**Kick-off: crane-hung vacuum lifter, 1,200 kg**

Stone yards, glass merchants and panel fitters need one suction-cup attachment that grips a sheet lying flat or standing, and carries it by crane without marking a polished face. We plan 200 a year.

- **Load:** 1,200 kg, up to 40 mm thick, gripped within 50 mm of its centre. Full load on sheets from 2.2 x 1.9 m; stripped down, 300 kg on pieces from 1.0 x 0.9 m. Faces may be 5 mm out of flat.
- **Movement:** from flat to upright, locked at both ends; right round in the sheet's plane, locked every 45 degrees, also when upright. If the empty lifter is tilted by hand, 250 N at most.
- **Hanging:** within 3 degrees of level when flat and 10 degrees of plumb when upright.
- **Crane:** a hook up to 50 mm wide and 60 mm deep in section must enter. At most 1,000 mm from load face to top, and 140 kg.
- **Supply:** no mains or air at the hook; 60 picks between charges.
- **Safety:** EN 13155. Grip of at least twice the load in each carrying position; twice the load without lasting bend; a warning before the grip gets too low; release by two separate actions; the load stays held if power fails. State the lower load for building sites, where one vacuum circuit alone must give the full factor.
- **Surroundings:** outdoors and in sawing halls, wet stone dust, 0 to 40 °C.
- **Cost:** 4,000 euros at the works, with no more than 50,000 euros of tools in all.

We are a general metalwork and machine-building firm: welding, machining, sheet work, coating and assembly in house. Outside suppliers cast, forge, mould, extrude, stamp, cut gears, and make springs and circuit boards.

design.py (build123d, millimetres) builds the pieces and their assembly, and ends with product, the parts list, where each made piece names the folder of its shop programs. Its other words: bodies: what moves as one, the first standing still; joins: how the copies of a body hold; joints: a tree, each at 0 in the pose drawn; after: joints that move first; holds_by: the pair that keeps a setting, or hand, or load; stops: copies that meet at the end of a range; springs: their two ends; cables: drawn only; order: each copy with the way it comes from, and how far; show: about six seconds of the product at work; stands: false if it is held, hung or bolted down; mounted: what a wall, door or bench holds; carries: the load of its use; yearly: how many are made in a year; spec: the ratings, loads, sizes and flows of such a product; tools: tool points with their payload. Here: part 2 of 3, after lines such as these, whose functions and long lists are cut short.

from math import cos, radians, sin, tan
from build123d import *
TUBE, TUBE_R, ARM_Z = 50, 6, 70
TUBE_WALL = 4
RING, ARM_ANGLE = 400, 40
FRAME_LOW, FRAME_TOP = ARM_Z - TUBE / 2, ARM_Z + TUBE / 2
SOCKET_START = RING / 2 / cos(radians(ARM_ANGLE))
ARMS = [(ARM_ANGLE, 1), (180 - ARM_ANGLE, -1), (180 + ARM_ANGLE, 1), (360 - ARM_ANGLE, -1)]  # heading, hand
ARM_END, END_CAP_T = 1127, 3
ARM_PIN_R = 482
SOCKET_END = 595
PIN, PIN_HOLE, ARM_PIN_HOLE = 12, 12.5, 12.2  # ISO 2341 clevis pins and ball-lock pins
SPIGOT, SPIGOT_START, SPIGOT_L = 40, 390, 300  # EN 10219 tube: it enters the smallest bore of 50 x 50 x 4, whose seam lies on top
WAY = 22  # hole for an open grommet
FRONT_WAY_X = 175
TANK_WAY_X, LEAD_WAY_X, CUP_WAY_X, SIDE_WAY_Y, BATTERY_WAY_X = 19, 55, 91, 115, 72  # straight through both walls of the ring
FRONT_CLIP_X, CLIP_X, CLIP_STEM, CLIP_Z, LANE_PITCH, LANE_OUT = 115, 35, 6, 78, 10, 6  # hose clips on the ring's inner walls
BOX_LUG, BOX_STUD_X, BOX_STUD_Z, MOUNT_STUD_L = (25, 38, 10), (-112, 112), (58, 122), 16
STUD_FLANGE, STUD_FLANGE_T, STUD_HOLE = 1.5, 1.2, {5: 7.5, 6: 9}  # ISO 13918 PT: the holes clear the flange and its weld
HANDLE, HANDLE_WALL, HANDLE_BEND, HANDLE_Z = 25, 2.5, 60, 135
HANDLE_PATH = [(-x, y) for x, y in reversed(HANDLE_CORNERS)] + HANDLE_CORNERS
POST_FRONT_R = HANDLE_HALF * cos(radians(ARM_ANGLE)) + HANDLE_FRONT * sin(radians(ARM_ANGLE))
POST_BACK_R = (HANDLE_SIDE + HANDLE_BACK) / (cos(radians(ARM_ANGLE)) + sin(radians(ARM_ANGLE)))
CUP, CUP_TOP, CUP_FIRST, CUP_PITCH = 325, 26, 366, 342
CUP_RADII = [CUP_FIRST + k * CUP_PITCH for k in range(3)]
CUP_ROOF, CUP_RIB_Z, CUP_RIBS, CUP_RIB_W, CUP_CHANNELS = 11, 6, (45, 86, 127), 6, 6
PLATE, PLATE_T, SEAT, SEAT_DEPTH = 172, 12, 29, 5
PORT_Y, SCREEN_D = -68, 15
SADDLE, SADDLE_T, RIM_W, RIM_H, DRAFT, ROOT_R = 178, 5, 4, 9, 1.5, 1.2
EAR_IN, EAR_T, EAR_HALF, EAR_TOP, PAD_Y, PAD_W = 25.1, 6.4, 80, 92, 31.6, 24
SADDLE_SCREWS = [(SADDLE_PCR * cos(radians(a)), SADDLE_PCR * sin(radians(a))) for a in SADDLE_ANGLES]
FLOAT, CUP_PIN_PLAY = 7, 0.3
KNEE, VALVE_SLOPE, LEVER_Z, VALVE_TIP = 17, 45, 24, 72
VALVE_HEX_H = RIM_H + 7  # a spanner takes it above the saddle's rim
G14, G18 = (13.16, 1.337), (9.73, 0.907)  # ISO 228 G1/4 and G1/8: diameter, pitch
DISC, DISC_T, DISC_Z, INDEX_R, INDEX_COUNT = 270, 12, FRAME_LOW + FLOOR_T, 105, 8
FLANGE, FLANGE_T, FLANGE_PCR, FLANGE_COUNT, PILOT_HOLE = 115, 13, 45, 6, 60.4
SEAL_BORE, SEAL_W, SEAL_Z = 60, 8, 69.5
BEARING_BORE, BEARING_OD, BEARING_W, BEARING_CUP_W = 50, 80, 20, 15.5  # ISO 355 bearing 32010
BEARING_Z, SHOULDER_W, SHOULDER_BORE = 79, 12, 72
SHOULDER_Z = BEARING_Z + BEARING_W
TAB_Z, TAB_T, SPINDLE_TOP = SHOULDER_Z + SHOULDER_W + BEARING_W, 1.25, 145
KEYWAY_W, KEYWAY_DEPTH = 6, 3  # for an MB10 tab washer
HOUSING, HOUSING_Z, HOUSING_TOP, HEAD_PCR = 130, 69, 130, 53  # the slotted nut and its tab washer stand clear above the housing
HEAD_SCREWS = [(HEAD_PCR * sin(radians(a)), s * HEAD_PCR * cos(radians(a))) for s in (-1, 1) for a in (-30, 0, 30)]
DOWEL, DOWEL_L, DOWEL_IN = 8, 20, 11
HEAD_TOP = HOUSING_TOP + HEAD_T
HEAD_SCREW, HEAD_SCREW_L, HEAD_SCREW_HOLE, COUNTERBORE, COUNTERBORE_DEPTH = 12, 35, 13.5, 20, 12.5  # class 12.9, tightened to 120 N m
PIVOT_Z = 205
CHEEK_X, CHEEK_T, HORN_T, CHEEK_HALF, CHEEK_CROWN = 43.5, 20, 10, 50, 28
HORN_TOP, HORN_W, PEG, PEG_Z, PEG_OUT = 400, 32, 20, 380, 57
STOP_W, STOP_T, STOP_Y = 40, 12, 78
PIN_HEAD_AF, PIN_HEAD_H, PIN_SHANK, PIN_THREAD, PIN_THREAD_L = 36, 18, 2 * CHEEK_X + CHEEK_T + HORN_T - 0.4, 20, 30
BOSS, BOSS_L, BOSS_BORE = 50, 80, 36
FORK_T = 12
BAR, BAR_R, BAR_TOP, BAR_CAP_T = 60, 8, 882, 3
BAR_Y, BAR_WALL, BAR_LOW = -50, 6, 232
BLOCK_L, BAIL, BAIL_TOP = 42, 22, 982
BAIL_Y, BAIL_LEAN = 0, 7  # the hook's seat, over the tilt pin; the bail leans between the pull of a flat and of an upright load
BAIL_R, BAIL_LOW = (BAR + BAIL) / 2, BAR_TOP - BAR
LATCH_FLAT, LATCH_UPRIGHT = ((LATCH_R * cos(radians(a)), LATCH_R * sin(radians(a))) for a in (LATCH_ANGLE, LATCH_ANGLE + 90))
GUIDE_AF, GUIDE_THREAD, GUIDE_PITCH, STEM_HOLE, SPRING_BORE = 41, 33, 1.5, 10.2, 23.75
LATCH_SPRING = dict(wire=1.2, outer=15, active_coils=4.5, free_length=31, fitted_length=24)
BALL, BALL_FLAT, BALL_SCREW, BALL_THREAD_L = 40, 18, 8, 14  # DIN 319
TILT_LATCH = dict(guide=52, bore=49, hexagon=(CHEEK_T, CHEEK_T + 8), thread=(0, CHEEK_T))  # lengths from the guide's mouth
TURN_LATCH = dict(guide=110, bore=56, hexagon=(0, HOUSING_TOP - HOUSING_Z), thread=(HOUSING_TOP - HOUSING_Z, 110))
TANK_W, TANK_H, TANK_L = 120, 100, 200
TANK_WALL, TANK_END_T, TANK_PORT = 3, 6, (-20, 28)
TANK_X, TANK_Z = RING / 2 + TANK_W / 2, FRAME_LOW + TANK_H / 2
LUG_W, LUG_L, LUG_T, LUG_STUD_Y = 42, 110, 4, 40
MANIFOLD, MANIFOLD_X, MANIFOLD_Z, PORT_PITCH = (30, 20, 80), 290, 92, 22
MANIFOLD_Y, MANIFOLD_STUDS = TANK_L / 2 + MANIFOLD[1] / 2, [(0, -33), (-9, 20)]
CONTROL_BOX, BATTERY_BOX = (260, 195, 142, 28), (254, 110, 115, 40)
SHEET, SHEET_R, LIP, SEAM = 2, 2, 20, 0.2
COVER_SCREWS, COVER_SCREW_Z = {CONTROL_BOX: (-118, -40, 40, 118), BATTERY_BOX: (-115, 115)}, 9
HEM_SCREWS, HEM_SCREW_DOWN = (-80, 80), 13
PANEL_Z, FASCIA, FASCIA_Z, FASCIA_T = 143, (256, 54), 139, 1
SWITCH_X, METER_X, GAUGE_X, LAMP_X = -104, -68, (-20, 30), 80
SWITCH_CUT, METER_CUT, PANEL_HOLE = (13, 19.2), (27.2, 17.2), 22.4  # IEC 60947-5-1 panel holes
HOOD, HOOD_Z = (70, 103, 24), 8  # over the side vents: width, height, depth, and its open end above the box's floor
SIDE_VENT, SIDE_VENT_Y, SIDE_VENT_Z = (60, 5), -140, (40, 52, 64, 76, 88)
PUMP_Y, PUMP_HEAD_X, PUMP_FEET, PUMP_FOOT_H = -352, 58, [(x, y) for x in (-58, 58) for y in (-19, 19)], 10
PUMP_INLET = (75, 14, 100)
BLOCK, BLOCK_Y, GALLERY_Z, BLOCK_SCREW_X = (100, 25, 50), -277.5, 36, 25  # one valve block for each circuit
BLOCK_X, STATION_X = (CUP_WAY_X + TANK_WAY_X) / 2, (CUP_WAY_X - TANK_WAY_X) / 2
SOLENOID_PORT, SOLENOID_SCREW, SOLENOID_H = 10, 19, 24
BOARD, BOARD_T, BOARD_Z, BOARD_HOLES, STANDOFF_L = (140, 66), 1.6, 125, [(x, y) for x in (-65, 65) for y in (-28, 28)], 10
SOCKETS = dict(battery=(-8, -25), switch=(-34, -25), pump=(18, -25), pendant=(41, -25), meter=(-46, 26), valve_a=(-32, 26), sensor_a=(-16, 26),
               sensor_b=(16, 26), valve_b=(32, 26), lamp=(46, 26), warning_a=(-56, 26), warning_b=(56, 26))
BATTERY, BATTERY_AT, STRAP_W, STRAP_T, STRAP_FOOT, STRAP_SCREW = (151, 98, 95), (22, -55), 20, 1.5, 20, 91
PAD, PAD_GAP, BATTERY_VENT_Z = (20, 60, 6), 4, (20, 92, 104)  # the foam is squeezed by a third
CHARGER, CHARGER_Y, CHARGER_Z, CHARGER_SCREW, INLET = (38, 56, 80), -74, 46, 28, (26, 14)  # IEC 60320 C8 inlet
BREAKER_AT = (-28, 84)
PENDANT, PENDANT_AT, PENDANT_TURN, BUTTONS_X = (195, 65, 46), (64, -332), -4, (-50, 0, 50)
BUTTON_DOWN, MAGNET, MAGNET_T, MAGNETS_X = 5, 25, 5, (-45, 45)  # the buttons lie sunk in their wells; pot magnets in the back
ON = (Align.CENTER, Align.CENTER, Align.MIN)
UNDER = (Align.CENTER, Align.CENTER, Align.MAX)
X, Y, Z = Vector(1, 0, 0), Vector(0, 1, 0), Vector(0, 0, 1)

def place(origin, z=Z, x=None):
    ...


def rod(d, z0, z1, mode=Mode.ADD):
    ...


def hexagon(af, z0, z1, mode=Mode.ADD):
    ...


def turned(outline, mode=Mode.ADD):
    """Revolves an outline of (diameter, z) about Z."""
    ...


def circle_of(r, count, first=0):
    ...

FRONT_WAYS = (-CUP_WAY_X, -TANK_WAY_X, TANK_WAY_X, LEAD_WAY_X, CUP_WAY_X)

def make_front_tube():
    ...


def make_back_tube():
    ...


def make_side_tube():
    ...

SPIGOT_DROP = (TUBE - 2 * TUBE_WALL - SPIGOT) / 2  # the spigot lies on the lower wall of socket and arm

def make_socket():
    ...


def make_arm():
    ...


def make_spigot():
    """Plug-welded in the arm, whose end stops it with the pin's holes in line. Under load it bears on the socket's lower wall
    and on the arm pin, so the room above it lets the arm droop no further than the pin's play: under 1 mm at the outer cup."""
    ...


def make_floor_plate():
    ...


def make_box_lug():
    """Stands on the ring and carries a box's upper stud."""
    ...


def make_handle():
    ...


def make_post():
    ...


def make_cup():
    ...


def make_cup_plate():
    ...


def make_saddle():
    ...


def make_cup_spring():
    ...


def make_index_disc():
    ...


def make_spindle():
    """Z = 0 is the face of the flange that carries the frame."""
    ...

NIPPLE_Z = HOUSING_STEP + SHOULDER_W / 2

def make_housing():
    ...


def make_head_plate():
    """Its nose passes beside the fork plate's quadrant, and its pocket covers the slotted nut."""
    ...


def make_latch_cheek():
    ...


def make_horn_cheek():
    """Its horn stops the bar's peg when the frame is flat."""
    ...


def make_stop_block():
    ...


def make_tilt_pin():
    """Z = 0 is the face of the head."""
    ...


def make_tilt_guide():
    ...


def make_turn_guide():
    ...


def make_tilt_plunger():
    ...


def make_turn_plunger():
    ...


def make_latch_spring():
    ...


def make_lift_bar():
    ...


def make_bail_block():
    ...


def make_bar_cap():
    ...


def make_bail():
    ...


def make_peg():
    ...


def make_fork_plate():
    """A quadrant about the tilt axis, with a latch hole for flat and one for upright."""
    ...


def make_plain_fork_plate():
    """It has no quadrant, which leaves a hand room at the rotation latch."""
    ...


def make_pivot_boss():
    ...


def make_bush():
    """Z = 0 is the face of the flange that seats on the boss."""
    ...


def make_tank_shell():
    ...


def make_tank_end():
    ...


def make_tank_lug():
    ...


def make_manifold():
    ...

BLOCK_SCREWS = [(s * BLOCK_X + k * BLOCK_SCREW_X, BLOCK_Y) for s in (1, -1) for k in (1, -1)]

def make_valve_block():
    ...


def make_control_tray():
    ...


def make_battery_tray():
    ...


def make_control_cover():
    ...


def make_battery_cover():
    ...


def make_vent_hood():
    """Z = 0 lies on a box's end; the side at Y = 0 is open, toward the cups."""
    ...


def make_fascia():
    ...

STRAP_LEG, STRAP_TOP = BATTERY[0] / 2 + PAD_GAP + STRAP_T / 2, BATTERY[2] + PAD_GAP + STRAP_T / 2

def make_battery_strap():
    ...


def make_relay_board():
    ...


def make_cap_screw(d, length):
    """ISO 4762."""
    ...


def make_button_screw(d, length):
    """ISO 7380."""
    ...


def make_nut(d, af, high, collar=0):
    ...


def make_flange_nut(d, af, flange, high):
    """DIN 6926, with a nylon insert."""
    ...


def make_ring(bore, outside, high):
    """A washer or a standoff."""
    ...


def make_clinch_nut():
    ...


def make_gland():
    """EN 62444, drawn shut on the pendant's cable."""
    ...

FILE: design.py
def make_dowel():
    with BuildPart() as dowel:
        turned([(0, 0), (0.8 * DOWEL, 0), (DOWEL, 0.8), (DOWEL, DOWEL_L - 0.8), (0.8 * DOWEL, DOWEL_L), (0, DOWEL_L)])
    return dowel.part


CUP_PIN_L, CLIP_HOLE, PIN_WASHER_T = 75, 68, 2.5


def make_cup_pin():
    """ISO 2341 B; Z = 0 is the face of the head."""
    with BuildPart() as pin:
        turned([(0, -4), (17, -4), (20, -2.5), (20, 0), (PIN, 0), (PIN, CUP_PIN_L - 2), (PIN - 2.4, CUP_PIN_L), (0, CUP_PIN_L)])
        with Locations(place((0, 0, CLIP_HOLE), Y)):
            rod(3.2, -PIN, PIN, Mode.SUBTRACT)
    return pin.part


def make_arm_pin():
    """Ball-lock pin; Z = 0 is the face of the head."""
    with BuildPart() as pin:
        turned([(0, -22), (8, -22), (8, -18), (24, -18), (24, -15), (15, -12), (15, -3), (19, -2), (19, 0), (PIN, 0), (PIN, TUBE + 6), (PIN - 2, TUBE + 7), (0, TUBE + 7)])
        with Locations(*[(s * (PIN / 2 - 1.4), 0, TUBE + 1.6) for s in (-1, 1)]):
            Sphere(2)
    return pin.part


def make_r_clip():
    """DIN 11024 spring cotter; the straight leg lies along Y, the pin along Z."""
    with BuildPart() as clip:
        with BuildLine() as path:
            FilletPolyline((0, -20), (0, 36), (15, 36), (15, 22), (3.6, 10), (9.5, 0), (4, -10), (10, -19), radius=4)
        with BuildSketch(Plane((0, -20, 0), z_dir=Y)):
            Circle(1.5)
        sweep(path=path.wire())
    return clip.part


def make_bearing_cup():
    """Z = 0 is the back of the cup."""
    with BuildPart() as cup:
        turned([(67, 0), (BEARING_OD - 2, 0), (BEARING_OD, 1), (BEARING_OD, BEARING_CUP_W), (76, BEARING_CUP_W)])
    return cup.part


def make_bearing_cone():
    with BuildPart() as cone:
        turned([(BEARING_BORE, 0), (58, 0), (58, 1), (67.5, 1), (75.92, BEARING_CUP_W), (73, 18), (64, 18), (64, BEARING_W), (BEARING_BORE + 2, BEARING_W), (BEARING_BORE, BEARING_W - 1)])
    return cone.part


def make_shaft_seal():
    with BuildPart() as seal:
        turned([(SEAL_BORE + 2, 0), (BEARING_OD, 0), (BEARING_OD, SEAL_W), (BEARING_OD - 4, SEAL_W), (BEARING_OD - 4, 2), (SEAL_BORE + 6, 2), (SEAL_BORE + 5, SEAL_W - 1),
                (SEAL_BORE + 1, SEAL_W - 1), (SEAL_BORE - 0.5, SEAL_W - 2.5)])
    return seal.part


def make_tab_washer():
    with BuildPart() as washer:
        with BuildSketch():
            Circle(61 / 2)
            with PolarLocations(33, 13):
                Rectangle(7, 5.6)
            Circle(BEARING_BORE / 2 + 0.1, mode=Mode.SUBTRACT)
            with Locations((BEARING_BORE / 2, 0)):
                Rectangle(2 * KEYWAY_DEPTH - 1, KEYWAY_W - 0.2)
        extrude(amount=TAB_T)
    return washer.part


def make_slotted_nut():
    with BuildPart() as nut:
        turned([(BEARING_BORE, 0), (61, 0), (70, 2.5), (70, 11), (BEARING_BORE, 11)])
        with PolarLocations(35, 4):
            Box(5, 6, 11, align=ON, mode=Mode.SUBTRACT)
    return nut.part


def make_grease_nipple():
    with BuildPart() as nipple:
        hexagon(7, 0, 3)
        turned([(0, -5.5), (6, -5.5), (6, 3), (4.5, 5), (6.5, 7.5), (4, 10.5), (0, 10.5)])
    return nipple.part


def make_ball_knob():
    with BuildPart() as knob:
        with Locations((0, 0, BALL_FLAT)):
            Sphere(BALL / 2)
        split(bisect_by=Plane.XY)
        rod(BALL_SCREW, 0, BALL_THREAD_L + 4, Mode.SUBTRACT)
    return knob.part


INSERT_PRESS = 0.08


def make_end_cap():
    inside = TUBE - 2 * TUBE_WALL + INSERT_PRESS
    with BuildPart() as cap:
        with BuildSketch():
            RectangleRounded(TUBE, TUBE, TUBE_R)
        extrude(amount=END_CAP_T)
        chamfer(cap.edges().group_by(Axis.Z)[-1], 1)
        with BuildSketch():
            RectangleRounded(inside, inside, TUBE_R - TUBE_WALL)
            Rectangle(inside - 5, inside - 5, mode=Mode.SUBTRACT)
        extrude(amount=-14)
    return cap.part


def make_handle_plug():
    inside = HANDLE - 2 * HANDLE_WALL + INSERT_PRESS
    with BuildPart() as plug:
        turned([(0, 0), (inside - 4, 0), (inside - 4, -12), (inside - 1, -12), (inside, -11), (inside, 0), (HANDLE, 0), (HANDLE, 2), (HANDLE - 5, 4), (0, 4)])
    return plug.part


def make_grommet():
    with BuildPart() as grommet:
        turned([(WAY - 4, 1.5), (WAY + 4, 1.5), (WAY + 5, 0), (WAY, 0), (WAY, -6), (WAY - 1, -7), (WAY - 4, -7)])
    return grommet.part


def make_weld_stud(d, length):
    with BuildPart() as stud:
        rod(d + STUD_FLANGE, 0, STUD_FLANGE_T)
        rod(d, 0, length)
    return stud.part


def make_hose_clip():
    """Three jaws for 8 mm lines that run along X; its split, barbed stem points to -Z."""
    with BuildPart() as clip:
        Box(10, 3 * LANE_PITCH + 2, LANE_OUT + 4, align=ON)
        with BuildSketch(Plane.YZ):
            with Locations(*[(k * LANE_PITCH, LANE_OUT) for k in (-1, 0, 1)]):
                Circle(4.1)
                Rectangle(6.4, LANE_OUT, align=(Align.CENTER, Align.MIN))
        extrude(amount=5, both=True, mode=Mode.SUBTRACT)
        stem, catch = CLIP_STEM - 0.1, -TUBE_WALL - 0.1
        turned([(0, 0), (stem, 0), (stem, catch), (CLIP_STEM + 0.8, catch), (CLIP_STEM + 0.8, catch - 1), (CLIP_STEM - 2, -10), (0, -10)])
        Box(2, CLIP_STEM + 1, 10, align=UNDER, mode=Mode.SUBTRACT)
    return clip.part


def make_o_ring():
    with BuildPart() as ring:
        Torus(3.25, 0.75)
    return ring.part


# ==== Vacuum parts: threads point to -Z from the face that seats
def make_screen():
    with BuildPart() as screen:
        high = CUP_TOP - PLATE_T - CUP_ROOF
        turned([(0, 0), (SCREEN_D + 0.8, 0), (SCREEN_D + 0.8, high), (SCREEN_D - 2, high), (SCREEN_D - 2, 0.6), (0, 0.6)])
        with Locations((0, 0), *circle_of(4.2, 6)):
            rod(3, 0, 1, Mode.SUBTRACT)
    return screen.part


VALVE_BRANCH = place((0, 0, KNEE), (cos(radians(VALVE_SLOPE)), 0, sin(radians(VALVE_SLOPE))), Y)


def make_cup_valve():
    with BuildPart() as valve:
        rod(G14[0], -9, 0)
        hexagon(17, 0, VALVE_HEX_H)
        rod(15, VALVE_HEX_H, KNEE)
        with Locations((0, 0, KNEE)):
            Sphere(8)
        with Locations(VALVE_BRANCH):
            rod(15, 0, 12)
            with Locations((0, 0, 12)):
                Box(18, 18, 30, align=ON)
            rod(16, 42, 52)
            with Locations(*[place((0, 0, LEVER_Z), s * X) for s in (-1, 1)]):
                rod(6, 6, 9, Mode.SUBTRACT)
                rod(8, 6, 7.5, Mode.SUBTRACT)
            rod(6, 0, 52, Mode.SUBTRACT)
            rod(12, 45, 52, Mode.SUBTRACT)
            rod(13.5, 45, 47, Mode.SUBTRACT)
        rod(7, -9, KNEE + 2, Mode.SUBTRACT)
    return valve.part


def make_cup_valve_lever():
    """Z runs along the valve's bore."""
    # a quarter turn shuts off a cup that the load doesn't cover; drawn open and fixed
    with BuildPart() as lever:
        with BuildSketch(Plane.YZ.offset(9)):
            with Locations((0, LEVER_Z)):
                Circle(8)
                with Locations((0, 5)):
                    SlotOverall(32, 8, rotation=90)
        extrude(amount=8)
        with Locations(place((0, 0, LEVER_Z), X)):
            rod(6, 6, 9)
            rod(8, 6, 7.5)
    return lever.part


def make_cup_valve_outlet():
    with BuildPart() as outlet:
        turned([(5, 45), (13.5, 45), (13.5, 47), (12, 47), (12, 52), (19, 52), (19, VALVE_TIP - 6), (13, VALVE_TIP - 4), (15, VALVE_TIP), (6, VALVE_TIP), (6, VALVE_TIP - 12), (5, VALVE_TIP - 12)])
    return outlet.part


FITTING_L, COUPLER_L, ELBOW_H, ELBOW_L, CHECK_H, FILTER_L = 18, 34, 13, 16, 21, 44


def nipple():
    rod(G18[0], -6, 0)
    hexagon(14, 0, 6)


def straight_fitting(length, hose):
    with BuildPart() as fitting:
        nipple()
        turned([(0, 6), (13.5, 6), (13.5, length - 4), (11, length - 3), (13, length), (0, length)])
        rod(5, -6, length, Mode.SUBTRACT)
        rod(hose, length - 10, length, Mode.SUBTRACT)
    return fitting.part


def elbow_fitting(high, hose):
    """The hose leaves along +X."""
    with BuildPart() as fitting:
        nipple()
        rod(13, 6, high + 6.5)
        with Locations(place((0, 0, high), X)):
            rod(hose + 4, 0, ELBOW_L)
            rod(min(hose, 5), 0, ELBOW_L, Mode.SUBTRACT)
            rod(hose, 7, ELBOW_L, Mode.SUBTRACT)
        rod(5.5, -6, high + 3, Mode.SUBTRACT)
    return fitting.part


def make_port_plug():
    with BuildPart() as plug:
        turned([(0, -6), (G18[0], -6), (G18[0], 0), (14, 0), (14, 3), (0, 3)])
        hexagon(5, -2, 3, Mode.SUBTRACT)
    return plug.part


def make_filter():
    """The bowl hangs toward -X."""
    with BuildPart() as body:
        nipple()
        with Locations((0, 0, 6)):
            Box(20, 22, 24, align=ON)
        rod(13.5, 30, FILTER_L)
        with Locations(place((0, 0, 18), -X)):
            hexagon(20, 10, 24)
            rod(17, 24, 31)
        rod(5, -6, FILTER_L, Mode.SUBTRACT)
        rod(8, FILTER_L - 10, FILTER_L, Mode.SUBTRACT)
    return body.part


SENSOR_H, COIL_H = 62, 58


def make_vacuum_switch():
    with BuildPart() as switch:
        nipple()
        rod(24, 6, 38)
        with Locations((0, 0, 38)):
            Box(17, 40, 19, align=ON)
        with Locations((0, 0, 57)):
            Box(8, 10, SENSOR_H - 57, align=ON)
        rod(4, -6, 10, Mode.SUBTRACT)
    return switch.part


def make_release_valve():
    """One coil throws it to grip, the other to release, and it stays there without current."""
    with BuildPart() as valve:
        Box(46, 22, SOLENOID_H, align=ON)
        with Locations((-8, 0, SOLENOID_H), (8, 0, SOLENOID_H)):
            Box(15, 22, 26, align=ON)
        with Locations((0, 0, COIL_H)):
            Box(24, 12, COIL_H - SOLENOID_H - 26, align=UNDER)
        with Locations(place((0, -11, 12), -Y)):
            rod(10, 0, 8)  # the vent's sintered filter
        with Locations((-SOLENOID_SCREW, 0), (SOLENOID_SCREW, 0)):
            rod(3.4, 0, SOLENOID_H, Mode.SUBTRACT)
        with Locations((-SOLENOID_PORT, 0), (SOLENOID_PORT, 0)):
            rod(8.2, 0, 1.2, Mode.SUBTRACT)
            rod(4, 0, 12, Mode.SUBTRACT)
        with Locations((0, 0, 12)):  # drawn gripping, open from cups to reserve; released, it shuts the reserve and vents the cups
            Box(2 * SOLENOID_PORT + 4, 4, 4, mode=Mode.SUBTRACT)
    return valve.part


PUMP_AXIS_Z, PUMP_TERMINAL_Z = 40, 72


def make_pump():
    """A motor between two crankcases, each under a diaphragm head; Z = 0 is the floor."""
    with BuildPart() as pump:
        with Locations(place((0, 0, PUMP_AXIS_Z), X)):
            rod(52, -PUMP_HEAD_X, PUMP_HEAD_X)
        with Locations((0, 0, PUMP_AXIS_Z)):
            Box(14, 10, PUMP_TERMINAL_Z - PUMP_AXIS_Z, align=ON)
        for s in (-1, 1):
            with Locations((s * PUMP_HEAD_X, 0, PUMP_FOOT_H)):
                Box(40, 56, 56, align=ON)
                rod(54, 50, 64)
            with BuildSketch(Plane.XY.offset(74)):
                with Locations((s * PUMP_HEAD_X, 0)):
                    RectangleRounded(56, 56, 7)
            extrude(amount=12)
            with Locations((s * PUMP_HEAD_X, 0)):
                with GridLocations(44, 44, 2, 2):
                    rod(6, 86, 88.5)
            with Locations((s * PUMP_INLET[0], PUMP_INLET[1])):
                rod(12, 86, PUMP_INLET[2])
                rod(8, 80, PUMP_INLET[2], Mode.SUBTRACT)
            with Locations((s * (PUMP_HEAD_X - 8), 0)):
                rod(10, 86, 94)  # exhaust silencer
    return pump.part


def make_pump_foot():
    return make_ring(4, 15, PUMP_FOOT_H)


# ==== Electrics: Z = 0 is the panel's face, the bodies lie behind it
GAUGE_L, LAMP_L, METER_L, SWITCH_L, BREAKER_L = 26, 36, 20, 17, 36


def make_gauge():
    with BuildPart() as gauge:
        turned([(0, 2), (21, 2), (21, 5), (24, 5), (26, 3), (26, 0), (22, 0), (22, -16), (10, -16), (10, -GAUGE_L), (4, -GAUGE_L), (4, -16), (0, -16)])
    return gauge.part


def make_gauge_dial():
    with BuildPart() as dial:
        rod(21, 2, 3.5)
        with BuildSketch(Plane.XY.offset(3.5)):
            with PolarLocations(8.5, 11, -45, 297):
                Rectangle(2.5, 0.6)
        extrude(amount=-0.3, mode=Mode.SUBTRACT)
        with BuildSketch(Plane.XY.offset(3.5)):
            Circle(1.5)
            Rectangle(7, 0.8, rotation=-45, align=(Align.MIN, Align.CENTER))
        extrude(amount=0.8)
    return dial.part


def make_lamp():
    with BuildPart() as lamp:
        turned([(0, 9), (18, 9), (25, 6), (26, 0), (22, 0), (22, -20), (19, -20), (19, -LAMP_L), (0, -LAMP_L)])
    return lamp.part


def snap_in(cut, bezel, depth):
    """A body that snaps into a rectangular opening of the cover and its fascia."""
    w, h = cut[0] - 0.2, cut[1] - 0.2
    Box(*bezel, 2, align=ON)
    Box(w, h, depth, align=UNDER)
    with BuildSketch(Plane.YZ) as barbs:
        grip = SHEET + FASCIA_T
        Polygon((-h / 2, -grip - 5), (h / 2, -grip - 5), (h / 2 + 0.5, -grip), (-h / 2 - 0.5, -grip), align=None)
    extrude(barbs.sketch, 3, both=True)


def make_main_switch():
    with BuildPart() as switch:
        snap_in(SWITCH_CUT, (15, 23), SWITCH_L)
        with BuildSketch(Plane.YZ):
            Polygon((-8, 2), (8, 2), (8, 5), (0, 3), (-8, 3), align=None)
        extrude(amount=5, both=True)
    return switch.part


def make_battery_meter():
    with BuildPart() as meter:
        snap_in(METER_CUT, (31, 20), METER_L)
        with Locations((0, 0, 2)):
            Box(24, 12, 0.6, align=UNDER, mode=Mode.SUBTRACT)
    return meter.part


BATTERY_POLES = [(-62, -30, BATTERY[2] + 6), (-62, 30, BATTERY[2] + 6)]


def make_battery():
    with BuildPart() as battery:
        Box(*BATTERY, align=ON)
        fillet(battery.edges().filter_by(Axis.Z), 3)
        with Locations(*BATTERY_POLES):
            Box(8, 6.3, 6, align=UNDER)
    return battery.part


def make_battery_pad():
    with BuildPart() as pad:
        Box(*PAD, align=ON)
    return pad.part


def make_charger():
    """X = 0 is the face with the mains inlet."""
    with BuildPart() as charger:
        Box(*CHARGER, align=(Align.MIN, Align.CENTER, Align.CENTER))
        with BuildSketch(Plane.YZ):
            with Locations((-4.3, 0), (4.3, 0)):
                Circle(4.6)
                Circle(1.2, mode=Mode.SUBTRACT)
        extrude(amount=15, mode=Mode.SUBTRACT)
        with Locations(place((0, 0, -CHARGER_SCREW), X), place((0, 0, CHARGER_SCREW), X)):
            rod(4, 0, 8, Mode.SUBTRACT)
    return charger.part


def make_breaker():
    """Z = 0 is the back of the panel."""
    with BuildPart() as breaker:
        Box(28, 14, BREAKER_L - 8, align=UNDER)
        with Locations((-8, 0, 0), (8, 0, 0)):
            Box(6.3, 2, BREAKER_L, align=UNDER)
        rod(10, 0, 10)
        rod(6, 10, 14)
    return breaker.part


BOOT_L = 60


def make_pendant():
    with BuildPart() as pendant:
        Box(*PENDANT, align=ON)
        chamfer(pendant.edges().filter_by(Axis.Z).group_by(Axis.X)[-1], 14)
        fillet(pendant.edges(), 5)
        with Locations((0, 0, PENDANT[2] / 2)):  # seam between the halves
            Box(PENDANT[0] + 2, PENDANT[1] + 2, 1, mode=Mode.SUBTRACT)
            Box(PENDANT[0] - 30, PENDANT[1] - 2, 1)
            Box(PENDANT[0] - 2, PENDANT[1] - 30, 1)
        with Locations(*[(x, 0) for x in BUTTONS_X]):
            top = PENDANT[2] - BUTTON_DOWN
            rod(28, top - 3, PENDANT[2], Mode.SUBTRACT)
            rod(16, top - 13, top, Mode.SUBTRACT)
            rod(19, top - 13, top - 10, Mode.SUBTRACT)
        with Locations(*[(x, 0) for x in MAGNETS_X]):
            rod(MAGNET, 0, MAGNET_T, Mode.SUBTRACT)
        with Locations(place((PENDANT[0] / 2, 0, PENDANT[2] / 2), X)):
            rod(16, -8, 0, Mode.SUBTRACT)
            rod(19, -8, -5, Mode.SUBTRACT)
    return pendant.part


def make_pendant_button():
    with BuildPart() as button:
        turned([(0, -13), (19, -13), (19, -10), (16, -10), (16, -3), (22, -3), (22, 0), (18, 2), (0, 2)])
    return button.part


def make_pendant_magnet():
    with BuildPart() as magnet:
        rod(MAGNET, 0, MAGNET_T)
    return magnet.part


def make_pendant_boot():
    with BuildPart() as boot:
        turned([(8, -8), (19, -8), (19, -5), (16, -5), (16, 0), (26, 0), (26, 10), (20, 12), (13, BOOT_L), (8, BOOT_L)])
    return boot.part


# ==== Places
def on_arm(arm, r, side=0, z=0):
    """A point r along an arm; side is measured toward its hoses."""
    heading, hand = arm
    return (Rot(0, 0, heading) * Pos(r, -hand * side, z)).position


def arm_place(arm, r, z=0):
    """On an arm's centre line, turned so that -Y points to the hoses."""
    heading, hand = arm
    return Rot(0, 0, heading) * Pos(r, 0, z) * Rot(0, 0, 0 if hand > 0 else 180)


CUPS = [(arm, r) for arm in ARMS for r in CUP_RADII]
CUP_PLACES = [arm_place(arm, r) for arm, r in CUPS]
VALVE_TURNS = [0 if (hand > 0) == (r == CUP_FIRST) else 180 for (_, hand), r in CUPS]  # inner valves point outward, the others inward
VALVE_PLACES = [at * Pos(0, PORT_Y, CUP_TOP) * Rot(0, 0, turn) for at, turn in zip(CUP_PLACES, VALVE_TURNS)]
CUP_PIN_PLACES = [at * place((0, -PAD_Y - CUP_PIN_PLAY, ARM_Z), Y, -X) for at in CUP_PLACES]
ARM_PIN_PLACES = [arm_place(arm, ARM_PIN_R) * place((0, -TUBE / 2, ARM_Z), Y, -X) for arm in ARMS]
SIDES = (1, -1)
TILT_AXIS = lambda x, way=1: place((x, 0, PIVOT_Z), way * X, Y)
TILT_GUIDE, TURN_GUIDE = place((CHEEK_X, LATCH_FLAT[0], PIVOT_Z + LATCH_FLAT[1]), X, Y), Pos(0, -INDEX_R, HOUSING_Z)
LATCHES = [(TILT_GUIDE, TILT_LATCH), (TURN_GUIDE, TURN_LATCH)]
BAIL_PLACE = Pos(0, BAIL_Y + (BAIL_TOP - BAIL - BAIL_LOW) * tan(radians(BAIL_LEAN)), BAIL_LOW) * Rot(BAIL_LEAN, 0, 0)
BEARING_PLACES = [Pos(0, 0, SHOULDER_Z) * Rot(180, 0, 0), Pos(0, 0, SHOULDER_Z + SHOULDER_W)]
CORNERS = [(1, 1), (-1, 1), (-1, -1), (1, -1)]  # in the order of ARMS
RING_SIDES = [("Front tube-1", 0, FRONT_WAYS, FRONT_CLIP_X), ("Back tube-1", 180, [-BATTERY_WAY_X], CLIP_X),
              *((f"Side tube-{k}", s * 90, [-SIDE_WAY_Y, SIDE_WAY_Y], CLIP_X) for k, s in enumerate(SIDES, 1))]  # copy, turn, ways, clips
INNER_WAYS = [(tube, Rot(0, 0, turn) * place((x, TUBE - RING / 2, ARM_Z), Y, X)) for tube, turn, ways, _ in RING_SIDES for x in ways]
CLIPS = [(tube, Rot(0, 0, turn) * place((s * x, TUBE - RING / 2, CLIP_Z), Y, X)) for tube, turn, _, x in RING_SIDES for s in SIDES]
CONTROL = Pos(0, -RING / 2, CONTROL_BOX[3])
BACK = Pos(0, RING / 2, BATTERY_BOX[3]) * Rot(0, 0, 180)
BOXES = [(CONTROL, CONTROL_BOX), (BACK, BATTERY_BOX)]
HOOD_PLACES = [*(CONTROL * place((s * CONTROL_BOX[0] / 2, SIDE_VENT_Y, HOOD_Z), s * X, s * Y) for s in SIDES),
               BACK * place((BATTERY_BOX[0] / 2, BATTERY_AT[1], HOOD_Z), X, Y)]
FLOOR_Z = CONTROL_BOX[3] + SHEET
PANEL_Y = -RING / 2 - CONTROL_BOX[1] - FASCIA_T
PANEL = lambda x, depth=0: place((x, PANEL_Y + depth, PANEL_Z), -Y, X)
BOARD_PLACE = place((0, -RING / 2 - STANDOFF_L, BOARD_Z), -Y, X)
BLOCK_TOP, PORT_Z = FLOOR_Z + BLOCK[2], FLOOR_Z + GALLERY_Z
BLOCK_FRONT, BLOCK_BACK = BLOCK_Y - BLOCK[1] / 2, BLOCK_Y + BLOCK[1] / 2
BATTERY_PLACE = BACK * Pos(*BATTERY_AT, SHEET)
BOX_END = SHEET - BATTERY_BOX[0] / 2
PENDANT_PLACE = Pos(*PENDANT_AT, CONTROL_BOX[3] + CONTROL_BOX[2]) * Rot(0, 0, PENDANT_TURN)
BOOT_PLACE = PENDANT_PLACE * place((PENDANT[0] / 2, 0, PENDANT[2] / 2), X)
TANK_PORT_X, TANK_PORT_Z = TANK_X + TANK_PORT[0], TANK_Z + TANK_PORT[1]


def tank_end_place(sx, sy):
    """The same plate closes both ends, with its port up and toward the ring."""
    return place((sx * TANK_X, sy * (TANK_L - TANK_END_T) / 2 + sx * TANK_END_T / 2, TANK_Z), -sx * Y, sx * X)


def manifold_port(corner, side, k):
    """side 1: an outlet; -1: an inlet, toward the ring."""
    sx, sy = corner
    return place((sx * (MANIFOLD_X + side * MANIFOLD[0] / 2), sy * MANIFOLD_Y, MANIFOLD_Z + k * PORT_PITCH), sx * side * X, Y)


STUD_PLACES = [place((sx * (MANIFOLD_X + x), sy * TANK_L / 2, MANIFOLD_Z + z), sy * Y, X) for sx, sy in CORNERS for x, z in MANIFOLD_STUDS]
MOUNT_STUDS = [*((Pos(sx * (RING - TUBE) / 2, sy * LUG_STUD_Y, FRAME_TOP), LUG_T) for sx, sy in CORNERS),  # place, and the thickness under the nut
               *((at * place((x, 0, z - box[3]), -Y), SHEET) for at, box in BOXES for z in BOX_STUD_Z for x in BOX_STUD_X)]
COVER_FIXINGS = [*((at * place((x, -box[1], COVER_SCREW_Z), -Y), SHEET) for at, box in BOXES for x in COVER_SCREWS[box]),  # place, and the thickness under the head
                 *((at * place((x, SHEET, box[2] - HEM_SCREW_DOWN), Y), SHEET) for at, box in BOXES for x in HEM_SCREWS),
                 *((BATTERY_PLACE * Pos(s * STRAP_SCREW, 0, STRAP_T), STRAP_T) for s in SIDES)]
PAD_PLACES = [*(BACK * place((BATTERY_AT[0] + s * BATTERY[0] / 3, y, BATTERY_BOX[2] / 2), way, X)
                for y, way in ((-SHEET, -Y), (SHEET - BATTERY_BOX[1], Y)) for s in SIDES),
              BATTERY_PLACE * place((0, 0, STRAP_TOP - STRAP_T / 2), -Z, Y),
              *(BATTERY_PLACE * place((s * (STRAP_LEG - STRAP_T / 2), 0, BATTERY[2] / 2), -s * X, Y) for s in SIDES)]

if __name__ == "__main__":
    side_tube, socket, arm_tube, spigot, post = make_side_tube(), make_socket(), make_arm(), make_spigot(), make_post()
    cup, cup_plate, saddle, cup_spring, screen = make_cup(), make_cup_plate(), make_saddle(), make_cup_spring(), make_screen()
    cup_valve, valve_lever, valve_outlet = make_cup_valve(), make_cup_valve_lever(), make_cup_valve_outlet()
    cup_pin, arm_pin, pin_washer, r_clip = make_cup_pin(), make_arm_pin(), make_ring(13, 24, PIN_WASHER_T), make_r_clip()
    bar_cap, bush, latch_spring, ball_knob = make_bar_cap(), make_bush(), make_latch_spring(), make_ball_knob()
    bearing_cup, bearing_cone, dowel, end_cap, handle_plug = make_bearing_cup(), make_bearing_cone(), make_dowel(), make_end_cap(), make_handle_plug()
    tank_shell, tank_end, tank_lug, manifold, stud = make_tank_shell(), make_tank_end(), make_tank_lug(), make_manifold(), make_weld_stud(5, 30)
    fitting, coupler, port_plug = straight_fitting(FITTING_L, 8), straight_fitting(COUPLER_L, 6), make_port_plug()
    tank_elbow, gauge_elbow, check_valve = elbow_fitting(ELBOW_H, 8), elbow_fitting(ELBOW_H, 4), elbow_fitting(CHECK_H, 8)
    air_filter, vacuum_switch, release_valve, o_ring, pump_foot = make_filter(), make_vacuum_switch(), make_release_valve(), make_o_ring(), make_pump_foot()
    gauge, gauge_dial, panel_nut, button, grommet = make_gauge(), make_gauge_dial(), make_nut(22, 27, 4), make_pendant_button(), make_grommet()
    saddle_screw, flange_screw, head_screw, valve_screw = make_cap_screw(6, 14), make_cap_screw(10, 35), make_cap_screw(HEAD_SCREW, HEAD_SCREW_L), make_cap_screw(3, 30)
    block_screw, cover_screw, foot_screw, board_screw = (make_button_screw(*size) for size in ((5, 12), (4, 6), (4, 8), (3, 6)))
    valve_block, hose_clip, magnet, vent_hood = make_valve_block(), make_hose_clip(), make_pendant_magnet(), make_vent_hood()
    stud_nut, standoff, battery_pad = make_flange_nut(5, 8, 11.8, 7.1), make_ring(3, 4.2, STANDOFF_L), make_battery_pad()
    box_lug, mount_stud, mount_nut, clinch_nut = make_box_lug(), make_weld_stud(6, MOUNT_STUD_L), make_flange_nut(6, 10, 14.2, 9.1), make_clinch_nut()
    handle_ends = [place((*HANDLE_PATH[a], HANDLE_Z), Vector(HANDLE_PATH[a]) - Vector(HANDLE_PATH[b])) for a, b in ((0, 1), (-1, -2))]

    assembly = Compound(children=[
        place((0, BAR_Y, BAR_LOW), Y, Z) * make_lift_bar(),  # Lift bar-1
        place((0, BAR_Y + BAR / 2, BAR_TOP - BAR / 2), Z, Y) * make_bail_block(),  # Bail block-1
        Pos(0, BAR_Y, BAR_TOP - BAR_CAP_T) * bar_cap,  # Bar cap-1
        place((0, BAR_Y + BAR / 2 + BLOCK_L, BAR_TOP - BAR / 2), Y, X) * bar_cap,  # Bar cap-2
        BAIL_PLACE * make_bail(),  # Bail-1
        place((-PEG_OUT, BAR_Y, PEG_Z), X) * make_peg(),  # Peg-1
        TILT_AXIS(BAR / 2) * make_fork_plate(),  # Fork plate-1
        TILT_AXIS(-BAR / 2 - FORK_T) * make_plain_fork_plate(),  # Plain fork plate-1
        TILT_AXIS(-BOSS_L / 2) * make_pivot_boss(),  # Pivot boss-1
        *[TILT_AXIS(s * BOSS_L / 2, -s) * bush for s in SIDES],  # Bush

        Pos(0, 0, HOUSING_TOP) * make_head_plate(),  # Head plate-1
        TILT_AXIS(CHEEK_X) * make_latch_cheek(),  # Latch cheek-1
        TILT_AXIS(-CHEEK_X - HORN_T) * make_horn_cheek(),  # Horn cheek-1
        Pos(0, STOP_Y, HEAD_TOP) * make_stop_block(),  # Stop block-1
        TILT_AXIS(CHEEK_X + CHEEK_T, -1) * make_tilt_pin(),  # Tilt pin-1
        TILT_AXIS(-CHEEK_X - HORN_T, -1) * make_ring(21, 37, 3),  # Tilt washer-1
        TILT_AXIS(-CHEEK_X - HORN_T - 3, -1) * make_nut(PIN_THREAD, 30, 18, 6),  # Tilt nut-1
        TILT_GUIDE * make_tilt_guide(),  # Tilt guide-1
        TILT_GUIDE * make_tilt_plunger(),  # Tilt plunger-1

        TURN_GUIDE * make_turn_guide(),  # Turn guide-1
        TURN_GUIDE * make_turn_plunger(),  # Turn plunger-1
        Pos(0, -INDEX_R, HEAD_TOP) * Rot(0, 0, 30) * make_nut(GUIDE_THREAD, 50, 14),  # Guide nut-1
        *[at * Pos(0, 0, latch["bore"] - LATCH_SPRING["fitted_length"]) * latch_spring for at, latch in LATCHES],  # Latch spring
        *[at * Pos(0, 0, latch["guide"]) * ball_knob for at, latch in LATCHES],  # Ball knob
        Pos(0, 0, HOUSING_Z) * make_housing(),  # Housing-1
        *[Pos(x, y, HEAD_TOP - COUNTERBORE_DEPTH) * head_screw for x, y in HEAD_SCREWS],  # Head screw
        *[Pos(s * HEAD_PCR, 0, HOUSING_TOP - DOWEL_IN) * dowel for s in SIDES],  # Dowel
        place((HOUSING / 2, 0, HOUSING_Z + NIPPLE_Z), X) * make_grease_nipple(),  # Grease nipple-1
        Pos(0, 0, SEAL_Z) * make_shaft_seal(),  # Shaft seal-1
        *[at * bearing_cup for at in BEARING_PLACES],  # Bearing outer ring
        *[at * bearing_cone for at in BEARING_PLACES],  # Bearing inner ring
        Pos(0, 0, FRAME_LOW) * make_spindle(),  # Spindle-1
        Pos(0, 0, TAB_Z) * make_tab_washer(),  # Tab washer-1
        Pos(0, 0, TAB_Z + TAB_T) * make_slotted_nut(),  # Slotted nut-1
        Pos(0, 0, DISC_Z) * make_index_disc(),  # Index disc-1
        *[place((x, y, FRAME_LOW - FLANGE_T), -Z) * flange_screw for x, y in circle_of(FLANGE_PCR, FLANGE_COUNT)],  # Flange screw

        Pos(0, 0, FRAME_LOW) * make_floor_plate(),  # Floor plate-1
        Pos(0, (TUBE - RING) / 2, ARM_Z) * make_front_tube(),  # Front tube-1
        Rot(0, 0, 180) * Pos(0, (TUBE - RING) / 2, ARM_Z) * make_back_tube(),  # Back tube-1
        *[Rot(0, 0, s * 90) * Pos(0, (TUBE - RING) / 2, ARM_Z) * side_tube for s in SIDES],  # Side tube
        *[Rot(0, 0, heading) * Pos(SOCKET_START, 0, ARM_Z) * Rot(0 if hand > 0 else 180, 0, 0) * socket for heading, hand in ARMS],  # Socket
        *[Pos(on_arm(arm, POST_BACK_R if arm[0] < 180 else POST_FRONT_R, 0, FRAME_TOP)) * post for arm in ARMS],  # Post
        Pos(0, 0, HANDLE_Z) * make_handle(),  # Handle-1
        *[at * handle_plug for at in handle_ends],  # Handle plug
        *[Rot(0, 0, heading) * Pos(SOCKET_END, 0, ARM_Z) * arm_tube for heading, _ in ARMS],  # Arm
        *[Rot(0, 0, heading) * Pos(SPIGOT_START, 0, ARM_Z - SPIGOT_DROP) * spigot for heading, _ in ARMS],  # Spigot
        *[Rot(0, 0, heading) * place((ARM_END, 0, ARM_Z), X, Y) * end_cap for heading, _ in ARMS],  # End cap
        *[at * arm_pin for at in ARM_PIN_PLACES],  # Arm pin
        *[at * cup_pin for at in CUP_PIN_PLACES],  # Cup pin
        *[at * Pos(0, 0, 2 * (PAD_Y + CUP_PIN_PLAY)) * pin_washer for at in CUP_PIN_PLACES],  # Pin washer
        *[at * Pos(0, 0, CLIP_HOLE) * r_clip for at in CUP_PIN_PLACES],  # R clip

        *[at * cup for at in CUP_PLACES],  # Cup
        *[at * Pos(0, 0, CUP_TOP - PLATE_T) * cup_plate for at in CUP_PLACES],  # Cup plate
        *[at * Pos(0, PORT_Y, CUP_ROOF) * screen for at in CUP_PLACES],  # Screen
        *[at * Pos(0, 0, CUP_TOP) * saddle for at in CUP_PLACES],  # Saddle
        *[at * Pos(x, y, CUP_TOP + SADDLE_T) * saddle_screw for at in CUP_PLACES for x, y in SADDLE_SCREWS],  # Saddle screw
        *[at * Pos(0, 0, CUP_TOP - SEAT_DEPTH) * cup_spring for at in CUP_PLACES],  # Cup spring
        *[at * cup_valve for at in VALVE_PLACES],  # Cup valve
        *[at * VALVE_BRANCH * Rot(0, 0, 180 - turn) * valve_lever for at, turn in zip(VALVE_PLACES, VALVE_TURNS)],  # Cup valve lever
        *[at * VALVE_BRANCH * valve_outlet for at in VALVE_PLACES],  # Cup valve outlet

        *[place((s * TANK_X, 0, TANK_Z), Z, Y) * tank_shell for s in SIDES],  # Tank shell
        *[tank_end_place(*corner) * tank_end for corner in CORNERS],  # Tank end
        *[place((s * RING / 2, 0, FRAME_TOP), Z, s * X) * tank_lug for s in SIDES],  # Tank lug
        *[at * place((x, BOX_LUG[2], FRAME_TOP - box[3]), -Y, X) * box_lug for at, box in BOXES for x in BOX_STUD_X],  # Box lug
        *[at * mount_stud for at, _ in MOUNT_STUDS],  # Mount stud
        *[at * Pos(0, 0, grip) * mount_nut for at, grip in MOUNT_STUDS],  # Mount nut
        *[at * stud for at in STUD_PLACES],  # Weld stud
        *[at * Pos(0, 0, MANIFOLD[1]) * stud_nut for at in STUD_PLACES],  # Stud nut
        *[place((sx * MANIFOLD_X, sy * MANIFOLD_Y, MANIFOLD_Z), Z, sx * X) * manifold for sx, sy in CORNERS],  # Manifold
        *[manifold_port(corner, 1, k) * coupler for corner in CORNERS for k in (1, 0, -1)],  # Coupler
        *[manifold_port(corner, -1, -1) * fitting for corner in CORNERS],  # Hose fitting
        *[manifold_port(corner, -1, 0) * fitting for corner in CORNERS[2:]],  # Hose fitting
        *[place((s * TANK_WAY_X, BLOCK_BACK, PORT_Z), Y, X) * fitting for s in SIDES],  # Hose fitting
        *[Pos(sx * MANIFOLD_X, sy * MANIFOLD_Y, MANIFOLD_Z + MANIFOLD[2] / 2) * port_plug for sx, sy in CORNERS],  # Port plug
        *[manifold_port(corner, -1, 0) * port_plug for corner in CORNERS[:2]],  # Port plug
        *[place((s * TANK_PORT_X, -TANK_L / 2, TANK_PORT_Z), -Y) * port_plug for s in SIDES],  # Port plug
        *[place((s * CUP_WAY_X, BLOCK_FRONT, PORT_Z), -Y) * port_plug for s in SIDES],  # Port plug
        *[place((s * (BLOCK_X - BLOCK[0] / 2), BLOCK_Y, PORT_Z), -s * X) * port_plug for s in SIDES],  # Port plug
        *[place((s * TANK_PORT_X, TANK_L / 2, TANK_PORT_Z), Y, -Z) * tank_elbow for s in SIDES],  # Tank elbow
        *[place((sx * RING / 2, sy * SIDE_WAY_Y, ARM_Z), sx * X) * grommet for sx, sy in CORNERS],  # Grommet
        place((FRONT_WAY_X, -RING / 2, ARM_Z), -Y) * make_gland(),  # Gland-1
        place((-FRONT_WAY_X, -RING / 2, ARM_Z), -Y) * grommet,  # Grommet
        *[place((x, -RING / 2 - SHEET, ARM_Z), -Y) * grommet for x in FRONT_WAYS],  # Grommet
        place((BATTERY_WAY_X, RING / 2 + SHEET, ARM_Z), Y) * grommet,  # Grommet
        *[at * grommet for _, at in INNER_WAYS],  # Grommet
        *[at * hose_clip for _, at in CLIPS],  # Hose clip

        CONTROL * make_control_tray(),  # Control tray-1
        CONTROL * make_control_cover(),  # Control cover-1
        BACK * make_battery_tray(),  # Battery tray-1
        BACK * make_battery_cover(),  # Battery cover-1
        *[at * vent_hood for at in HOOD_PLACES],  # Vent hood
        *[at * cover_screw for at, _ in COVER_FIXINGS],  # Cover screw
        *[at * place((0, 0, -grip - SHEET), -Z) * clinch_nut for at, grip in COVER_FIXINGS],  # Clinch nut
        *[Pos(s * BLOCK_X, BLOCK_Y, FLOOR_Z) * valve_block for s in SIDES],  # Valve block
        *[place((x, y, CONTROL_BOX[3]), -Z) * block_screw for x, y in BLOCK_SCREWS],  # Block screw
        *[Pos(s * BLOCK_X, BLOCK_Y, BLOCK_TOP) * release_valve for s in SIDES],  # Release valve
        *[Pos(s * BLOCK_X + k * SOLENOID_PORT, BLOCK_Y, BLOCK_TOP + 0.6) * o_ring for s in SIDES for k in SIDES],  # O ring
        *[Pos(s * BLOCK_X + k * SOLENOID_SCREW, BLOCK_Y, BLOCK_TOP + SOLENOID_H) * valve_screw for s in SIDES for k in SIDES],  # Valve screw
        *[Pos(s * TANK_WAY_X, BLOCK_Y, BLOCK_TOP) * vacuum_switch for s in SIDES],  # Vacuum switch
        *[Pos(s * CUP_WAY_X, BLOCK_Y, BLOCK_TOP) * vacuum_switch for s in SIDES],  # Warning switch
        *[place((s * CUP_WAY_X, BLOCK_BACK, PORT_Z), Y, Z) * air_filter for s in SIDES],  # Filter
        *[place((s * TANK_WAY_X, BLOCK_FRONT, PORT_Z), -Y, Z) * check_valve for s in SIDES],  # Check valve
        *[place((s * (BLOCK_X + BLOCK[0] / 2), BLOCK_Y, PORT_Z), s * X, Z) * gauge_elbow for s in SIDES],  # Gauge elbow
        Pos(0, PUMP_Y, FLOOR_Z) * make_pump(),  # Pump-1
        *[Pos(x, PUMP_Y + y, FLOOR_Z) * pump_foot for x, y in PUMP_FEET],  # Pump foot
        *[place((x, PUMP_Y + y, CONTROL_BOX[3]), -Z) * foot_screw for x, y in PUMP_FEET],  # Foot screw
        *[BACK * place((BOX_END - SHEET, CHARGER_Y, CHARGER_Z + s * CHARGER_SCREW), -X) * foot_screw for s in SIDES],  # Foot screw
        BOARD_PLACE * make_relay_board(),  # Relay board-1
        *[BOARD_PLACE * Pos(x, y, -STANDOFF_L) * standoff for x, y in BOARD_HOLES],  # Standoff
        *[BOARD_PLACE * Pos(x, y, BOARD_T) * board_screw for x, y in BOARD_HOLES],  # Board screw
        place((0, PANEL_Y + FASCIA_T, FASCIA_Z), -Y, X) * make_fascia(),  # Fascia-1
        PANEL(SWITCH_X) * make_main_switch(),  # Main switch-1
        PANEL(METER_X) * make_battery_meter(),  # Battery meter-1
        *[PANEL(x) * gauge for x in GAUGE_X],  # Gauge
        *[PANEL(x) * gauge_dial for x in GAUGE_X],  # Gauge dial
        PANEL(LAMP_X) * make_lamp(),  # Warning lamp-1
        *[PANEL(x, FASCIA_T + SHEET + 4) * panel_nut for x in (*GAUGE_X, LAMP_X)],  # Panel nut
        BATTERY_PLACE * make_battery(),  # Battery-1
        *[at * battery_pad for at in PAD_PLACES],  # Battery pad
        BATTERY_PLACE * make_battery_strap(),  # Battery strap-1
        BACK * Pos(BOX_END, CHARGER_Y, CHARGER_Z) * make_charger(),  # Charger-1
        BACK * place((BOX_END, *BREAKER_AT), -X, Z) * make_breaker(),  # Breaker-1
        BACK * place((BOX_END - SHEET, *BREAKER_AT), -X, Z) * make_nut(10, 16, 5),  # Breaker nut-1
        PENDANT_PLACE * make_pendant(),  # Pendant-1
        *[PENDANT_PLACE * Pos(x, 0, PENDANT[2] - BUTTON_DOWN) * button for x in BUTTONS_X],  # Pendant button
        *[PENDANT_PLACE * Pos(x, 0, 0) * magnet for x in MAGNETS_X],  # Pendant magnet
        BOOT_PLACE * make_pendant_boot(),  # Pendant boot-1
    ])


# ==== Hoses and cables
def route(corners, d, finish, radius=None, last="frame"):
    """A hose or cable on the frame, with its corners rounded."""
    p = [Vector(c) for c in corners]
    ways = [(b - a).normalized() for a, b in zip(p, p[1:])]
    want = [0, *((radius or 3.6 * d) * tan(radians(u.get_angle(v)) / 2) for u, v in zip(ways, ways[1:])), 0]
    fit = [min(1, (b - a).length / (s + t or 1)) for a, b, s, t in zip(p, p[1:], want, want[1:])]
    points = [(p[0], ways[0])]
    for k in range(1, len(p) - 1):
        t = want[k] * min(fit[k - 1], fit[k])
        points += [(p[k] - ways[k - 1] * t, ways[k - 1]), (p[k] + ways[k] * t, ways[k])]
    points.append((p[-1], ways[-1]))
    points = [a for a, b in zip(points, points[1:]) if (a[0] - b[0]).length > 1.5] + points[-1:]
    through = [["frame", [round(v, 2) for v in at], [round(v, 4) for v in way]] for at, way in points]
    through[-1][0] = last
    return {"d": d, "finish": finish, "through": through}


def ahead(at, length):
    return (at * Pos(0, 0, length)).position


COIL_R, COIL_Z, COIL_HOSE, HOSE = 31, 66, "#d6d0c2 plastic", "black plastic"
LANE = RING / 2 - TUBE - LANE_OUT  # the lines lie in the open, clipped to the ring's inner walls
LANE_LOW, LANE_MID, LANE_TOP = (CLIP_Z + k * LANE_PITCH for k in (-1, 0, 1))


def coil(arm, stations, turns):
    """Corners round a coiled hose; stations: (r, side) along its axis. It starts and ends at the top corner away from the arm."""
    corners, count = [], 4 * turns + 1
    for k in range(count):
        f = k / (count - 1) * (len(stations) - 1)
        i = min(int(f), len(stations) - 2)
        r, side = (a + (b - a) * (f - i) for a, b in zip(stations[i], stations[i + 1]))
        across, up = ((1, 1), (-1, 1), (-1, -1), (1, -1))[k % 4]
        corners.append(on_arm(arm, r, side + across * COIL_R, COIL_Z + up * COIL_R))
    return corners


def cup_hoses(k):
    """An arm's inner and middle cup hang on its own manifold, the outer cup on the other circuit's, at the far end of the same tank."""
    arm, (sx, sy) = ARMS[k], CORNERS[k]
    start = [[ahead(manifold_port(corner, 1, j), COUPLER_L + s) for s in (0, lead)] for corner, j, lead in (((sx, sy), 1, 85), ((sx, sy), 0, 45), ((sx, -sy), -1, 40))]
    end = [[ahead(at * VALVE_BRANCH, VALVE_TIP + s) for s in (16, 0)] for at in VALVE_PLACES[3 * k:3 * k + 3]]
    top = end[0][0].Z
    between = [[on_arm(arm, 470, 72, top - 12)],
               [on_arm(arm, 440, 150, 100), *coil(arm, [(470, 95), (600, 80)], 2)[1:], on_arm(arm, 622, 70, top - 14)],
               [(sx * 420, 0, 60 + 8 * sy), *coil(arm, [(500, 185), (700, 145), (945, 85)], 6)[1:], on_arm(arm, 960, 70, top)]]
    return [route(start[j] + between[j] + end[j], 6, COIL_HOSE, 31, f"cup {3 * k + j + 1}") for j in range(3)]


def circuit_hoses(s):
    """One circuit: pump, gauge, tank, the front manifold on its side and the back manifold diagonally opposite."""
    inlet = lambda corner, k: ahead(manifold_port(corner, -1, k), FITTING_L)
    check = Vector(s * TANK_WAY_X, BLOCK_FRONT - CHECK_H, PORT_Z + ELBOW_L)
    head = Vector(s * PUMP_INLET[0], PUMP_Y + PUMP_INLET[1], FLOOR_Z + PUMP_INLET[2])
    elbow = Vector(s * (BLOCK_X + BLOCK[0] / 2 + ELBOW_H), BLOCK_Y, PORT_Z + ELBOW_L)
    dial = Vector(GAUGE_X[s > 0], PANEL_Y + GAUGE_L, PANEL_Z)
    tank = Vector(s * TANK_PORT_X, TANK_L / 2 + ELBOW_H, TANK_PORT_Z - ELBOW_L)
    front, link, back = inlet((s, -1), -1), inlet((s, -1), 0), inlet((-s, 1), -1)
    low, high, way, swing, across = ARM_Z - 4, ARM_Z + 4, SIDE_WAY_Y, LANE - 18, LANE_TOP if s > 0 else LANE_MID
    return [route([check, (check.X, check.Y, 156), (head.X, head.Y, 156), head], 8, HOSE),
            route([elbow, (elbow.X, elbow.Y, 163), (elbow.X, -330, 164), (dial.X + s * 14, -335, 164), (dial.X, -350, PANEL_Z), dial], 4, HOSE),
            route([(s * TANK_WAY_X, BLOCK_BACK + FITTING_L, PORT_Z), (s * TANK_WAY_X, -RING / 2, low), (s * TANK_WAY_X, 12 - LANE, high + 2), (s * 70, 8 - LANE, LANE_TOP - 3),
                   (s * 98, -LANE, LANE_TOP), (s * LANE, -LANE, LANE_TOP), (s * LANE, 48, LANE_TOP), (s * swing, 78, LANE_TOP - 4), (s * swing, way - 1, high), (tank.X, tank.Y, high), tank],
                  8, HOSE, 25),
            route([(s * CUP_WAY_X, BLOCK_BACK + FILTER_L, PORT_Z), (s * CUP_WAY_X, -way - 1, low), (s * 228, -way - 1, low), (s * 245, front.Y, front.Z), front], 8, HOSE, 25),
            route([link, (s * 244, link.Y, link.Z), (s * 216, 1 - way, high), (s * swing, 1 - way, high), (s * swing, -78, LANE_MID - 2), (s * LANE, -48, LANE_MID),
                   (s * LANE, 65, LANE_MID), (s * LANE, 95, LANE_TOP + 2), (s * LANE, LANE, LANE_TOP + 2), (s * 100, LANE, LANE_TOP + 2), (s * 70, LANE, across), (-s * 45, LANE, across),
                   (-s * 80, swing, across - 4), (-s * 112, way + 1, low), (-s * 228, way + 1, low), (-s * 245, back.Y, back.Z), back], 8, HOSE, 25)]


def from_socket(name, out=34, shift=0):
    """The first two corners of a lead that plugs into the relay board."""
    x, y = SOCKETS[name]
    return [(BOARD_PLACE * Pos(x + shift, y, BOARD_T + s)).position for s in (0, out)]


def lead(name, corners, d=4, out=34):
    return route(from_socket(name, out) + corners, d, "black rubber")


def panel_lead(name, x, length, over, d=4):
    return lead(name, [(over, -252, 152), (over, -300, 140), (over + (x - over) / 2, -308, 138), (x, -345, PANEL_Z), (x, PANEL_Y + length, PANEL_Z)], d, 22)


def top_lead(name, x, top, over, d=3):
    """To a terminal that looks up."""
    return lead(name, [(x, BLOCK_Y + 24, over), (x, BLOCK_Y, over), (x, BLOCK_Y, top)], d, 16)


def in_battery_box(*points):
    return [(BACK * Pos(*p)).position for p in points]


def battery_lead(shift, end, finish):
    """From the board through the ring's front, under the hoses along its right wall, and through its back into the battery box."""
    x, lane, way, floor, z = SOCKETS["battery"][0] + shift, LANE - shift, LEAD_WAY_X - shift, DISC_Z + 3, ARM_Z - 5
    return route(from_socket("battery", 26 - shift, shift) + [(x + 6, shift - 238, 80), (way - 14, shift - 238, 80), (way, -222, z), (way, shift - LANE + 7, z), (CUP_WAY_X - 10, -lane, floor),
                                                              (CUP_WAY_X + 8, -lane, floor), (FRONT_CLIP_X - 8, -lane, LANE_LOW), (FRONT_CLIP_X + 8, -lane, LANE_LOW), (lane, 14 - lane, floor),
                                                              (lane, -90, floor), (lane, -55, LANE_LOW), (lane, 55, LANE_LOW), (lane, 90, floor), (lane, lane - 8, floor),
                                                              (BATTERY_WAY_X - shift + 20, lane - 8, floor), (BATTERY_WAY_X - shift, lane - 8, z), (BATTERY_WAY_X - shift, RING / 2, ARM_Z)] + end, 3.5, finish)


POLE = [Vector(BATTERY_AT[0] + x - 4, BATTERY_AT[1] + y, SHEET + z - 3) for x, y, z in BATTERY_POLES]  # minus, plus
BLADE = [Vector(BOX_END + BREAKER_L, BREAKER_AT[0], BREAKER_AT[1] + s * 8) for s in (-1, 1)]
WAY_Z = ARM_Z - BATTERY_BOX[3]
CHARGER_LEADS = [Vector(BOX_END + CHARGER[0] / 2, CHARGER_Y + s * 10, CHARGER_Z + CHARGER[2] / 2) for s in (-1, 1)]
PENDANT_LOOPS = [(290, -335, 193), (312, -130, 165), (300, 70, 160), (345, 150, 165), (415, 110, 155), (470, -10, 110), (495, -195, 45), (450, -240, 55),
                 (400, -215, 150), (335, -175, 165), (318, 50, 170), (355, 125, 175), (410, 70, 155), (440, -90, 85), (485, -180, 35), (465, -235, 75),
                 (395, -195, 172), (325, -120, 175), (330, 95, 168), (405, 100, 160), (420, -40, 122), (400, -180, 124), (380, -270, 128), (320, -320, 108),
                 (245, -320, 108), (FRONT_WAY_X, -255, ARM_Z)]
